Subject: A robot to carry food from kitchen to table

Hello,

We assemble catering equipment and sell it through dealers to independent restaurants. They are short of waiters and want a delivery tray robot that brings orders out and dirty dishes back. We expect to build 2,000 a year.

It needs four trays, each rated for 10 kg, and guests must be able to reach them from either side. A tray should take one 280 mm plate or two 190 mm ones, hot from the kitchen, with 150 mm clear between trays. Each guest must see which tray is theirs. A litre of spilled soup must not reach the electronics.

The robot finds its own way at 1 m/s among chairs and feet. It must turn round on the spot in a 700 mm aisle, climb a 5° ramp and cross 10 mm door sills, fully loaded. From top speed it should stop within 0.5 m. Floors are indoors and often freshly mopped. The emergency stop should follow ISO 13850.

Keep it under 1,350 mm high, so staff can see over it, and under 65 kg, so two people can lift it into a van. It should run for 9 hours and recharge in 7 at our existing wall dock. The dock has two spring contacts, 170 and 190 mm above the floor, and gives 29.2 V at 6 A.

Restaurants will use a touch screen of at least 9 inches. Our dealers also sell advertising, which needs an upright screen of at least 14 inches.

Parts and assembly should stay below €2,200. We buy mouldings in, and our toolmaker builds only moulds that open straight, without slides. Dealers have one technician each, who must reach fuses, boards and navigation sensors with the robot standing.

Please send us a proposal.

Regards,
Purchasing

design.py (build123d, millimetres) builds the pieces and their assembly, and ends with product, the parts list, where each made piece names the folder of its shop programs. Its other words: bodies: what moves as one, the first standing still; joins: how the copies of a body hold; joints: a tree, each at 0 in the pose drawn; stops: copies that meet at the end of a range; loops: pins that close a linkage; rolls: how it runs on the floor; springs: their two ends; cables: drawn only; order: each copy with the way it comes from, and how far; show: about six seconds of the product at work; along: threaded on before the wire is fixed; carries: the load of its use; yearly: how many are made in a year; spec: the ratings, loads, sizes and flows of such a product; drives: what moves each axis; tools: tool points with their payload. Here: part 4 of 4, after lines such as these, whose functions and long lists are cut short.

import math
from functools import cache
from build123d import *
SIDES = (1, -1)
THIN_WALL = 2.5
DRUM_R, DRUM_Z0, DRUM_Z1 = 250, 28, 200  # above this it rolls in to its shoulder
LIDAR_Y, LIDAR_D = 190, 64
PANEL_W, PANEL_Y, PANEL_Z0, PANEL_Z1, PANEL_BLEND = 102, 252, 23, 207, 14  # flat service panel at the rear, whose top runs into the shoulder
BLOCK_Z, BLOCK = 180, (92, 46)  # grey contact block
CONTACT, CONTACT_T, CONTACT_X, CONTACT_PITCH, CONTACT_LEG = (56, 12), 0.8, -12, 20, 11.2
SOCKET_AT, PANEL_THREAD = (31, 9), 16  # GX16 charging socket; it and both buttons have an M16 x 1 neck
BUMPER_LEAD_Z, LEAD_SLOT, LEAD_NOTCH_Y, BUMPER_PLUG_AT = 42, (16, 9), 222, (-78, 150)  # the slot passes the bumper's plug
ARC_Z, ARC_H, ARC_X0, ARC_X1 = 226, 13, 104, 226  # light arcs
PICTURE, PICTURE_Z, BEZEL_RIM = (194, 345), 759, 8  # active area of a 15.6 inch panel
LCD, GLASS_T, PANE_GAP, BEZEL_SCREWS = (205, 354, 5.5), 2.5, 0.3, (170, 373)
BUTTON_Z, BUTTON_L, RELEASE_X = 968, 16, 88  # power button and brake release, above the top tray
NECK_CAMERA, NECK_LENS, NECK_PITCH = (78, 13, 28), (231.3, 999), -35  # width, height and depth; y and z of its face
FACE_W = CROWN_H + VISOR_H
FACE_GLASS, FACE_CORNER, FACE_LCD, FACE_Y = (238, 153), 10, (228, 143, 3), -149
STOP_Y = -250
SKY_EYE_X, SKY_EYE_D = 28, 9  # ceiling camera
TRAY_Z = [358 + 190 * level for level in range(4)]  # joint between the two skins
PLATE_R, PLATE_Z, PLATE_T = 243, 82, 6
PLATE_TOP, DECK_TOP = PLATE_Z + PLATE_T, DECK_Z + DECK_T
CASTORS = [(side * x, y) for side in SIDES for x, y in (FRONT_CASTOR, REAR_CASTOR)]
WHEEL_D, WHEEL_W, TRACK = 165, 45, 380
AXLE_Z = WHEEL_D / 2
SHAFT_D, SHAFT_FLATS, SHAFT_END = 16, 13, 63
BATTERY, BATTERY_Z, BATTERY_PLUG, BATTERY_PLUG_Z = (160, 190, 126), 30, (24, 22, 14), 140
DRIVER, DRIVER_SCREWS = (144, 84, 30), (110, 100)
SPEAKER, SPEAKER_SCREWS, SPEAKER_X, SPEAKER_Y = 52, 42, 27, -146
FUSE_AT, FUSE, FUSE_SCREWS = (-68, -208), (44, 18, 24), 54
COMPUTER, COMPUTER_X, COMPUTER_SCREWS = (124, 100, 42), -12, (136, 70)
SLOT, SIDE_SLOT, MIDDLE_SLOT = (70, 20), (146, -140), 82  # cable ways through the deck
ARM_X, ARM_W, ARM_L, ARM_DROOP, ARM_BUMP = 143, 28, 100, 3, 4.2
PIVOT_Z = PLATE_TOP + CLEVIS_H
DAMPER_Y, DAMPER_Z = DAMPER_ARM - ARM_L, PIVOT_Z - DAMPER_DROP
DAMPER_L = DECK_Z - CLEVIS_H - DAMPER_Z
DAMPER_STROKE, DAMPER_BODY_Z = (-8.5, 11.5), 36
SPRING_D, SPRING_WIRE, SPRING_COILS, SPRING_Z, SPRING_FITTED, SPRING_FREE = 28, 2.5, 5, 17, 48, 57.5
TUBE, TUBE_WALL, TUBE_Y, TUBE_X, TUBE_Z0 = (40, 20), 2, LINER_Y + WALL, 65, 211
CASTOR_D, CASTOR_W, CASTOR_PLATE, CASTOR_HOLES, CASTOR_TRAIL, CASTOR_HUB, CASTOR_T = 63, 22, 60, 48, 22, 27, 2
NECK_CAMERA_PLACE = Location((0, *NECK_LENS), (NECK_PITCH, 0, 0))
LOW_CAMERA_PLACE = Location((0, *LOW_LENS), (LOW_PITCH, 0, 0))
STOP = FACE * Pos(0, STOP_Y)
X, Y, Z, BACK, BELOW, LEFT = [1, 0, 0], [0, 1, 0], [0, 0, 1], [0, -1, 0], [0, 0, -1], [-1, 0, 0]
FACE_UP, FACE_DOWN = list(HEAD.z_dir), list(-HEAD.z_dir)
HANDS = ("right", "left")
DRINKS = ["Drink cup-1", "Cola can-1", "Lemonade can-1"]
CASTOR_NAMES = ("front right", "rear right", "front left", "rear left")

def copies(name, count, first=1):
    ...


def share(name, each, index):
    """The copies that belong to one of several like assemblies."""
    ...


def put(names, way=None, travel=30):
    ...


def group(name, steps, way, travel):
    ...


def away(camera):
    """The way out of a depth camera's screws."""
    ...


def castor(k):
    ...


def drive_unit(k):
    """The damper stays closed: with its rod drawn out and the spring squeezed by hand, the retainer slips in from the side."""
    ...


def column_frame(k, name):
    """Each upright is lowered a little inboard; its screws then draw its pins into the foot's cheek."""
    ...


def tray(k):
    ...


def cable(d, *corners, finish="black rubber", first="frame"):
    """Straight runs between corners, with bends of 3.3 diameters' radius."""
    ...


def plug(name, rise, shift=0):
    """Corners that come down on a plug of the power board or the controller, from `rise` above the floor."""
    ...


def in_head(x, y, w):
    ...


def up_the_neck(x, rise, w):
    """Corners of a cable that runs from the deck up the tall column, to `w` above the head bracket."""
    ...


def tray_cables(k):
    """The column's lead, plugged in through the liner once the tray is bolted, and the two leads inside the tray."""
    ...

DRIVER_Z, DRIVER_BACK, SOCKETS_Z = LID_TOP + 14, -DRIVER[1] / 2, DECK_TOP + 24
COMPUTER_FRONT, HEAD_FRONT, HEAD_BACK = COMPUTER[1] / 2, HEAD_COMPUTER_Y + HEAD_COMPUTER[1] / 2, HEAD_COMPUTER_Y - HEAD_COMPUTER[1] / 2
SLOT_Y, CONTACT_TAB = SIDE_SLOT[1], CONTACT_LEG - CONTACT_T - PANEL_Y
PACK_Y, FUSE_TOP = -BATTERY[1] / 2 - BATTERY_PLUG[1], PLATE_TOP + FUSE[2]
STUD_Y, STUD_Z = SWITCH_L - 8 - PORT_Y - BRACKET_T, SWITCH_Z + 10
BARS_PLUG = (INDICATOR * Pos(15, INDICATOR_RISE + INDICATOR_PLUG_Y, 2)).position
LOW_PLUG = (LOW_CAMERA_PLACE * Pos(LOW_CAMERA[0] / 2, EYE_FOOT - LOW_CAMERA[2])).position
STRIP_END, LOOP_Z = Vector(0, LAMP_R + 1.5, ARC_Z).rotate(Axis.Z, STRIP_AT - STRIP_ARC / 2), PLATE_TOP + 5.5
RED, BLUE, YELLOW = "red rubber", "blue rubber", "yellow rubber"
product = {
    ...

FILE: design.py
    "joints": [
        *[joint for side, hand in zip(SIDES, HANDS) for joint in (
            {"name": f"{hand} arm", "type": "hinge", "on": "frame", "moves": f"{hand} arm", "at": [side * ARM_X, -ARM_L, PIVOT_Z], "axis": X, "range": [-ARM_DROOP, ARM_BUMP]},
            {"name": f"{hand} wheel", "type": "hinge", "on": f"{hand} arm", "moves": f"{hand} wheel", "at": [side * TRACK / 2, 0, AXLE_Z], "axis": LEFT},
            {"name": f"{hand} damper", "type": "hinge", "on": "frame", "moves": f"{hand} damper", "at": [side * ARM_X, DAMPER_Y, DAMPER_Z + DAMPER_L], "axis": X, "range": [-2, 2]},
            {"name": f"{hand} damper rod", "type": "slide", "on": f"{hand} damper", "moves": f"{hand} damper rod", "at": [side * ARM_X, DAMPER_Y, DAMPER_Z + 40], "axis": Z, "range": list(DAMPER_STROKE)})],
        *[joint for name, (x, y), mount in zip(CASTOR_NAMES, CASTORS, ("frame", "right arm", "frame", "left arm")) for joint in (
            {"name": f"{name} castor swivel", "type": "hinge", "on": mount, "moves": f"{name} castor fork", "at": [x, y, PLATE_Z], "axis": Z},
            {"name": f"{name} castor roll", "type": "hinge", "on": f"{name} castor fork", "moves": f"{name} castor wheel", "at": [x, y - CASTOR_TRAIL, CASTOR_D / 2], "axis": LEFT})],
        # The stop button latches when pressed and is twisted free; only its stroke is a joint
        {"name": "stop button", "type": "slide", "on": "frame", "moves": "stop button", "at": list(STOP.position), "axis": FACE_DOWN, "range": [0, 4]},
    ],
    "loops": [{"between": [f"{hand} damper rod", f"{hand} arm"], "at": [side * ARM_X, DAMPER_Y, DAMPER_Z], "axis": X} for side, hand in zip(SIDES, HANDS)],
    "stops": [stop for k, hand in enumerate(HANDS, 1) for stop in (
        {"joint": f"{hand} arm", "at": -ARM_DROOP, "between": [f"Swing arm-{k}", f"Rubber buffer-{k}"]},
        {"joint": f"{hand} arm", "at": ARM_BUMP, "between": [f"Spring retainer-{k}", f"Damper bump stop-{k}"]})],
    "springs": [{"copy": f"Suspension spring-{k + 1}", "from": [f"{hand} damper rod", [SIDES[k] * ARM_X, DAMPER_Y, DAMPER_Z + SPRING_Z]],
                 "to": [f"{hand} damper", [SIDES[k] * ARM_X, DAMPER_Y, DAMPER_Z + SPRING_Z + SPRING_FITTED]]} for k, hand in enumerate(HANDS)],
    "drives": [{"joint": f"{hand} wheel", "by": [f"Hub motor stator-{k + 1}", f"Hub motor rotor-{k + 1}"], "rated": 5, "peak": 15, "speed": 840, "brake": False} for k, hand in enumerate(HANDS)],
    "rolls": {"along": Y, "wheels": [*[[f"{hand} wheel", f"Tyre-{k + 1}"] for k, hand in enumerate(HANDS)], *[[f"{name} castor roll", f"Castor wheel-{k + 1}"] for k, name in enumerate(CASTOR_NAMES)]]},
    "tools": [{"on": f"Tray top-{k + 1}", "at": [0, 0, z + THIN_WALL], "payload_kg": 10} for k, z in enumerate(TRAY_Z)],
    "carries": [{"on": [f"Tray top-{k}"], "newtons": 100} for k in range(1, 5)],
    # Battery rail, 25.6 V, 40 A peak: battery > plug > 40 A fuse > key switch > power board.
    # Motor rail, 25.6 V, 13 A rated, 38 A peak: precharge and relay on the power board > servo driver > one hybrid cable to each hub motor.
    #   The driver limits the robot to 1 m/s, and brakes and holds the wheels; there is no friction brake. While it has no supply, a relay shorts the motors through two
    #   diode bridges and the brake release button. With that button held, the robot is wheeled freely, switched off or flat.
    # System rail, 25.6 V, 2.6 A: the power button switches it on, and the controller holds it until the computers have shut down.
    # Stop chain, 25.6 V, 0.1 A: stop button, both conductors of the bumper strip, the controller's heartbeat and the charger's pilot pin.
    #   When it breaks, the driver's stop input brakes at 1.7 m/s2, and the motor relay drops 3 s later. A diode across the relay takes
    #   braking current to the battery. The controller reads the motor rail, and so finds a welded contact.
    #   After a bump the controller can bridge the bumper for 1.7 s to back off; the driver's limit input then still forbids forward.
    # Charge rail, 29.2 V, 6 A: dock contacts and cable socket > blocking diodes > battery rail. The controller reads both.
    # Computer rail, 12 V, 2.3 A: navigation computer, which feeds the low camera and the loudspeakers.
    # Head rail, 12 V, 1.7 A: display and head computer, which feeds the face screen, neck camera, ceiling camera and infrared lamp.
    # Light rail, 12 V, 0.7 A: controller, four tray lights, light arcs and the five bars of the charge indicator.
    # Lidar rail, 5 V, 0.5 A. Data: CAN joins navigation computer, controller, battery and driver; Ethernet runs to the head.
    # Each harness is one round cable, without its single cores, plugs and ties
    "cables": [
        cable(4.5, (-7, PACK_Y, BATTERY_PLUG_Z), (-7, -155, BATTERY_PLUG_Z), (FUSE_AT[0] - 14, FUSE_AT[1], BATTERY_PLUG_Z), (FUSE_AT[0] - 14, FUSE_AT[1], FUSE_TOP), finish=RED),
        cable(4.5, (FUSE_AT[0] + 14, FUSE_AT[1], FUSE_TOP), (FUSE_AT[0] + 14, FUSE_AT[1], 130), (-6, STUD_Y, 130), (-6, STUD_Y, STUD_Z), finish=RED),
        cable(4.5, (6, STUD_Y, STUD_Z), (6, STUD_Y, 150), (118, SLOT_Y, 150), (118, SLOT_Y, 256), *plug("power battery", 256, -3.6), finish=RED),
        cable(4.5, (7, PACK_Y, BATTERY_PLUG_Z), (7, -160, BATTERY_PLUG_Z), (126, SLOT_Y, BATTERY_PLUG_Z), (126, SLOT_Y, 250), *plug("power battery", 250, 3.6)),
        cable(3, (0, PACK_Y, BATTERY_PLUG_Z), (0, -140, BATTERY_PLUG_Z), (0, -152, 180), (-128, SLOT_Y, 180), (-128, SLOT_Y, 238), *plug("control battery", 238), finish=BLUE),
        *[cable(5, (side * 12, DRIVER_BACK, DRIVER_Z), (side * 12, -MIDDLE_SLOT, DRIVER_Z), (side * 12, -MIDDLE_SLOT, 262 - 6 * side), *plug(f"power {hand} phases", 262 - 6 * side)) for side, hand in zip(SIDES, HANDS)],
        *[cable(4.5, (45 + shift, DRIVER_BACK, DRIVER_Z), (45 + shift, -75 + shift, DRIVER_Z), (140 + shift, -88 + shift, DRIVER_Z), (140 + shift, SLOT_Y, DRIVER_Z), (140 + shift, SLOT_Y, 252), *plug("power motors", 252, shift), finish=finish)
          for shift, finish in ((-3.6, RED), (3.6, "black rubber"))],
        *[cable(6, (side * (TRACK / 2 - SHAFT_END), 0, AXLE_Z), (side * 106, 0, AXLE_Z), (side * 108, -26, 136), (side * 102, 0, DRIVER_Z), (side * DRIVER[0] / 2, 0, DRIVER_Z), first=f"{hand} arm") for side, hand in zip(SIDES, HANDS)],
        *[cable(3, (CONTACT_X + CONTACT[0] / 2, CONTACT_TAB, z), (CONTACT_X + CONTACT[0] / 2, -205, z), (158 + shift, -170, z), (158 + shift, SLOT_Y, z), (158 + shift, SLOT_Y, 246), *plug("power dock", 246, shift), finish=finish)
          for z, shift, finish in ((BLOCK_Z + CONTACT_PITCH / 2 - 3, -2.5, RED), (BLOCK_Z - CONTACT_PITCH / 2, 2.5, "black rubber"))],
        cable(4, (SOCKET_AT[0], 14 - PANEL_Y, BLOCK_Z + SOCKET_AT[1]), (SOCKET_AT[0], -218, BLOCK_Z + SOCKET_AT[1]), (172, -166, 178), (172, SLOT_Y, 178), (172, SLOT_Y, 258), *plug("power socket", 258)),
        cable(4, (-45, DRIVER_BACK, DRIVER_Z), (-45, -76, DRIVER_Z), (-140, -86, DRIVER_Z), (-140, SLOT_Y, DRIVER_Z), (-140, SLOT_Y, 244), *plug("control driver", 244), finish=BLUE),
        cable(3, (0, -TUBE_Y - 8, BUTTON_Z - PANEL_THREAD / 2), (0, -TUBE_Y - 8, 930), (-15, -TUBE_Y - 4.5, 890), (-15, -TUBE_Y - 4.5, 277), (-15, -110, 277), *plug("power button", 277)),
        cable(5, (RELEASE_X, -TUBE_Y - 9, BUTTON_Z - PANEL_THREAD / 2), (RELEASE_X, -TUBE_Y - 9, 430), (RELEASE_X, -TUBE_Y - 23, 370), (RELEASE_X, -TUBE_Y - 23, 275), (RELEASE_X, -120, 275), *plug("power release", 275)),
        cable(5, *reversed(plug("power link", 254)), *plug("control link", 254), finish=BLUE),
        cable(4, (44, COMPUTER_FRONT, SOCKETS_Z), (44, 70, SOCKETS_Z), (54, 94, 248), *plug("power computer", 248), finish=RED),
        cable(3, *reversed(plug("power display", 266)), (70, 40, 274), (22, -110, 274), (14, -TUBE_Y - 13, 274), (14, -TUBE_Y - 13, PICTURE_Z - 125), finish=RED),
        cable(4, *reversed(plug("power controller", 262)), *plug("control supply", 262), finish=RED),
        cable(3, (COMPUTER_X - COMPUTER[0] / 2, 0, SOCKETS_Z), (-86, 0, SOCKETS_Z), (-86, 0, 252), *plug("control computer", 252), finish=BLUE),
        cable(4, (-10, LIDAR_Y - LIDAR_D / 2, 135), (-10, 120, 135), (-10, 120, 180), (-10, MIDDLE_SLOT, 180), (-10, MIDDLE_SLOT, SOCKETS_Z), (-10, COMPUTER_FRONT, SOCKETS_Z), finish=BLUE),
        cable(3, (10, LIDAR_Y - LIDAR_D / 2, 135), (10, 120, 135), (10, 120, 180), (26, MIDDLE_SLOT, 180), (26, MIDDLE_SLOT, 270), *plug("power lidar", 270), finish=RED),
        cable(3, LOW_PLUG, (46, LOW_PLUG.Y, LOW_PLUG.Z), (46, 122, LOW_PLUG.Z), (30, 122, 174), (12, MIDDLE_SLOT, 174), (12, MIDDLE_SLOT, SOCKETS_Z), (12, COMPUTER_FRONT, SOCKETS_Z)),
        # The three leads of the front drum lie in loops, which let it come 250 forward before they are unplugged
        cable(3, (0, DRUM_R, BUMPER_LEAD_Z), (0, LEAD_NOTCH_Y + 9, BUMPER_LEAD_Z), (0, LEAD_NOTCH_Y + 9, LOOP_Z), (-74, 227, LOOP_Z), (-196, 128, LOOP_Z), (-170, 102, LOOP_Z), (-104, 190, LOOP_Z),
              (BUMPER_PLUG_AT[0], 190, LOOP_Z), (BUMPER_PLUG_AT[0], BUMPER_PLUG_AT[1] + 10, LOOP_Z), finish=YELLOW),
        cable(3, STRIP_END, (STRIP_END.X, STRIP_END.Y, 244), (-84, 190, 244), (-84, 96, 216), (-112, 96, 216), (-112, 188, 216), (-138, 168, 216), (-138, 96, 216), (-112, 76, 242), *plug("control arc", 242)),
        cable(3, BARS_PLUG, (-38, BARS_PLUG.Y, BARS_PLUG.Z), (-38, 205, BARS_PLUG.Z), (-38, 140, 268), (-38, 86, 268), (-92, 86, 268), (-92, 180, 250), (-122, 180, 250), (-150, 90, 262), *plug("control bars", 262)),
        cable(3, (BUMPER_PLUG_AT[0], BUMPER_PLUG_AT[1] - 20, LOOP_Z), (BUMPER_PLUG_AT[0], 114, LOOP_Z), (-24, 114, LOOP_Z), (-24, 114, 174), (-24, MIDDLE_SLOT, 174), (-24, MIDDLE_SLOT, 272),
              *plug("power bumper", 272), finish=YELLOW),
        *[cable(3, (side * SPEAKER_X, SPEAKER_Y, PLATE_TOP + 32), (side * SPEAKER_X, SPEAKER_Y, 168), (side * 26, -MIDDLE_SLOT, 168), (side * 26, -MIDDLE_SLOT, SOCKETS_Z), (side * 26, -COMPUTER_FRONT, SOCKETS_Z)) for side in SIDES],
        cable(2.5, STRIP_END, (-68, 224, 219), (68, 224, 219), (-STRIP_END.X, STRIP_END.Y, ARC_Z)),
        cable(6, (0, -COMPUTER_FRONT, SOCKETS_Z), (0, -TUBE_Y - 14, SOCKETS_Z), (0, -TUBE_Y - 14, PICTURE_Z - 125)),
        *[run for k in range(4) for run in tray_cables(k)],
        cable(5, (-32, COMPUTER_FRONT, SOCKETS_Z), *up_the_neck(-32, SOCKETS_Z, 14)[1:], in_head(-32, HEAD_FRONT, 14), finish=BLUE),
        cable(5, *reversed(plug("power head", 256)), (18, 100, 256), *up_the_neck(18, 256, 14)[1:], in_head(18, HEAD_FRONT, 14), finish=RED),
        cable(5, *reversed(plug("power stop", 276)), (32, 100, 276), *up_the_neck(32, 276, 14)[1:], in_head(34, -85, 14), in_head(76, -100, 14), in_head(76, STOP_Y + 7, 12), in_head(6, STOP_Y + 7, 12), finish=YELLOW),
        cable(3, *reversed(plug("power enable", 240)), (182, -112, 240), (150, SLOT_Y - 5, 240), (150, SLOT_Y - 5, 160), (140, -70, 160), (90, -62, DRIVER_Z - 6), (32, -62, DRIVER_Z - 6), (32, DRIVER_BACK, DRIVER_Z - 6), finish=YELLOW),
        cable(3, *[(NECK_CAMERA_PLACE * Pos(0, -NECK_CAMERA[2] - run)).position for run in (0, 22)], in_head(0, -72, 14), in_head(0, HEAD_FRONT, 14)),
        cable(2, in_head(-20, HEAD_FRONT, 16), in_head(-20, -96, 16), in_head(-20, -96, FACE_W - GLASS_T - FACE_LCD[2])),
        *[cable(2.5, in_head(side * SKY_EYE_X, HEAD_BACK, 17), in_head(side * SKY_EYE_X, STOP_Y, 17), in_head(side * SKY_EYE_X, STOP_Y, FACE_W - THIN_WALL - 12)) for side in SIDES],
    ],
    # Service, with the robot standing: each half of the drum comes off after two screws. Behind them lie the main fuse, battery plug,
    # lidar and driver, and, in the 53 mm between deck and waist ring, the plugs and fuses of the boards. Unplugged, the boards and the
    # computer slide out sideways on their sleds. Only castors and battery are changed from below, in the workshop.
    # The columns' leads are tied up the frames before the basin goes on. The short column's foot is set from the tall one with a
    # bar 360 long between the uprights, and then tightened.
    "order": [
        put("Base plate-1"), put("Bumper band-1", BELOW, 70),
        put(copies("Rubber buffer", 2), Z), put(copies("Clevis", 2), Z), put(copies("Clevis screw", 4), Z),
        *drive_unit(0), *drive_unit(1),
        *[put(castor(k), BELOW, 80) for k in range(4)],
        *[{"put": [screw for k in range(4) for screw in share("Castor screw", 2, 2 * k + n)], "path": [[0, 0, -20], [2 * side, 0, 0], [0, 0, -60]]} for n, side in enumerate(SIDES)],
        put(copies("Post", 4), Z), put(copies("Post screw", 4), BELOW),
        *group("battery lid", [put("Battery lid-1"), put("Battery pad-2", BELOW, 90), put("Servo driver-1", Z), put(copies("Driver screw", 4), BELOW), put(copies("Lock nut", 4), Z)], Z, 130), put(copies("Battery screw", 4), Z),
        *group("battery", [put("Battery box-1"), put("Battery pad-1", Z, 50), put("Battery-1", Z, 50)], BELOW, 140), put(copies("Battery screw", 4, 5), BELOW),
        put("Battery plug-1", BACK, 15), put([*copies("Loudspeaker", 2), "Main fuse-1", "Bumper connector-1"], Z, 40),
        *group("sensors", [put("Sensor bracket-1"), put(["Lidar-1", "Low depth camera-1"], Z), put(copies("Sensor screw", 4), BELOW),
                           put(copies("Sensor screw", 2, 5), away(LOW_CAMERA_PLACE))], Z, 100), put(copies("Unit screw", 14), Z),
        *group("deck", [put("Deck-1"), put(copies("Slot grommet", 4), Z), put(copies("Clevis", 2, 3), BELOW), put(copies("Upper clevis screw", 4), BELOW),
                        *group("drum bracket", [put("Drum bracket-1"), put(copies("Clinch nut", 2), BACK, 10)], BELOW, 30), put(copies("Unit screw", 2, 15), BELOW)], Z, 60),
        put(copies("Post screw", 4, 5), Z), *[step for k, way in enumerate((X, LEFT)) for step in (put(f"Pivot pin-{k + 3}", way, 110), put(share("E-clip", 2, k + 2), Z, 12))],
        put([*copies("Shoulder screw", 4), *copies("Basin standoff", 4)], Z),
        # The contacts are laid in the block's mould, not pushed in afterwards
        *group("ports", [put("Port bracket-1"), put(copies("Clinch nut", 2, 3), Y, 10),
                         *group("contacts", [put("Contact block-1"), put(copies("Charging contact", 2), BACK), put("Charging socket-1", BACK), put("Panel nut-1", Y)], BACK, 30),
                         put(copies("Block screw", 3), Y), put("Main switch-1", BACK, 40), put(copies("Switch screw", 4), BACK)], BACK, 50),

        put(copies("Unit screw", 2, 19), Z),
        *column_frame(0, "Tall"), *column_frame(1, "Short"),
        *group("waist ring", [put("Waist ring-1"), put("Waist gasket-1", Z)], Z, 800),
        put("Basin-1", Z, 750), put(copies("Basin screw", 4), Z), put(copies("Well plug", 4), Z),
        put("Cross beam-1", Y), put(copies("Frame screw", 4), Y), put("Cross beam-2", BACK), put(copies("Frame screw", 4, 5), BACK),
        *group("tall liner", [put("Tall liner-1"), put(copies("Liner spacer", 8), BACK)], Z, 720),
        *group("short liner", [put("Short liner-1"), put(copies("Liner spacer", 8, 9), Y), put(["Power button-1", "Brake release button-1"], Y), put(copies("Panel nut", 2, 3), BACK)], Z, 720),
        *[step for k in range(4) for step in tray(k)],
        put("Display carrier-1", BACK), put(copies("Frame screw", 4, 9), BACK),
        *group("display", [put("Display bezel-1"), put("Display glass-1", Y), put("Display panel-1", Y)], BACK, 40), put(copies("Bezel screw", 4), BACK),
        put("Short shell-1", BACK, DRUM_R), put(copies("Shell screw", 6, 7), Y),
        *group("head bracket", [*group("head weldment", [put("Head bracket-1"), put(copies("Head gusset", 2), BELOW)], None, 0),
                                put(copies("Stop post", 2), FACE_UP), put(copies("Unit screw", 2, 17), FACE_DOWN),
                                put("Head computer-1", FACE_UP), put(copies("Board screw", 4, 11), FACE_DOWN),
                                *group("neck camera", [put("Camera bracket-1"), put("Neck depth camera-1", Z), put(copies("Sensor screw", 2, 7), away(NECK_CAMERA_PLACE), 8)], BACK, 30),
                                put(copies("Camera bracket screw", 2), Y), put(copies("Lock nut", 2, 9), BACK, 12)], Z, 90),
        put(copies("Frame screw", 4, 13), Y), put("Tall shell-1", Y, DRUM_R), put(copies("Shell screw", 6), BACK),
        *group("head", [put("Face bezel-1"), put(copies("Ear", 2), FACE_UP), put(copies("Ear screw", 4), FACE_DOWN),
                        put(["Ceiling camera-1", "Infrared lamp-1"], FACE_DOWN), put(["Face screen-1", "Face glass-1"], FACE_UP),
                        put("Stop disc-1", FACE_UP), put(["Emergency stop body-1", "Emergency stop button-1"], FACE_UP), put("Panel nut-2", FACE_DOWN), put("Emergency stop contacts-1", FACE_DOWN),
                        put("Head cover-1", FACE_DOWN, 80)], FACE_UP, 60),
        put("Head underside-1", BACK, 150), put(copies("Head screw", 4), FACE_DOWN, 50),
        *group("power sled", [put("Power sled-1"), put(copies("Board standoff", 6), BELOW), put("Power board-1", Z), put(copies("Board screw", 6), Z)], X, 200),
        *group("computer sled", [put("Computer sled-1"), put([*copies("Board standoff", 4, 7), *copies("Clinch stud", 4)], BELOW), put(["Controller board-1", "Navigation computer-1"], Z),
                                 put([*copies("Board screw", 4, 7), *copies("Lock nut", 4, 5)], Z)], LEFT, 330),
        put(copies("Thumb screw", 2), Z, 12),
        *group("front drum", [put("Front drum-1"), put("Lower rim-1", BELOW), put("Bumper strip-1", Y, DRUM_R), put("Base light guide-1", BACK, 60),
                              *[step for k in (1, 2) for step in group(f"light arc {k}", [put(f"LED carrier-{k}"), put(f"Base LED strip-{k}", Z)], BACK, 60)],
                              put("Indicator mask-1", BACK, 60), put("Indicator board-1", BACK, 60)], Y, DRUM_R),
        put(copies("Drum washer", 2), Y, 110), put(copies("Drum screw", 2), Y, 110),
        *group("rear drum", [put("Rear drum-1"), put("Lower rim-2", BELOW)], BACK, DRUM_R), put(copies("Drum screw", 2, 3), BACK), put(copies("Panel plug", 2), BACK),
        {"put": DRINKS, "path": [[0, 0, 15], [0, -100, 0], [0, 0, 200]]},
    ],
    "show": [
        {"light": True, "seconds": 0.4}, {"move": {"roll": 900}, "seconds": 2.4}, {"move": {"stop button": 4}, "seconds": 0.3}, {"move": {"stop button": 0}, "seconds": 0.3},
        {"move": {"roll": 820, **{f"{name} castor swivel": 180 for name in CASTOR_NAMES}}, "seconds": 0.7}, {"move": {"roll": 0}, "seconds": 1.9},
    ],
    "spec": {"size": [510, 515, 1220], "grams": 55000, "volts": 25.6, "watts": 75, "run_hours": 9},
}
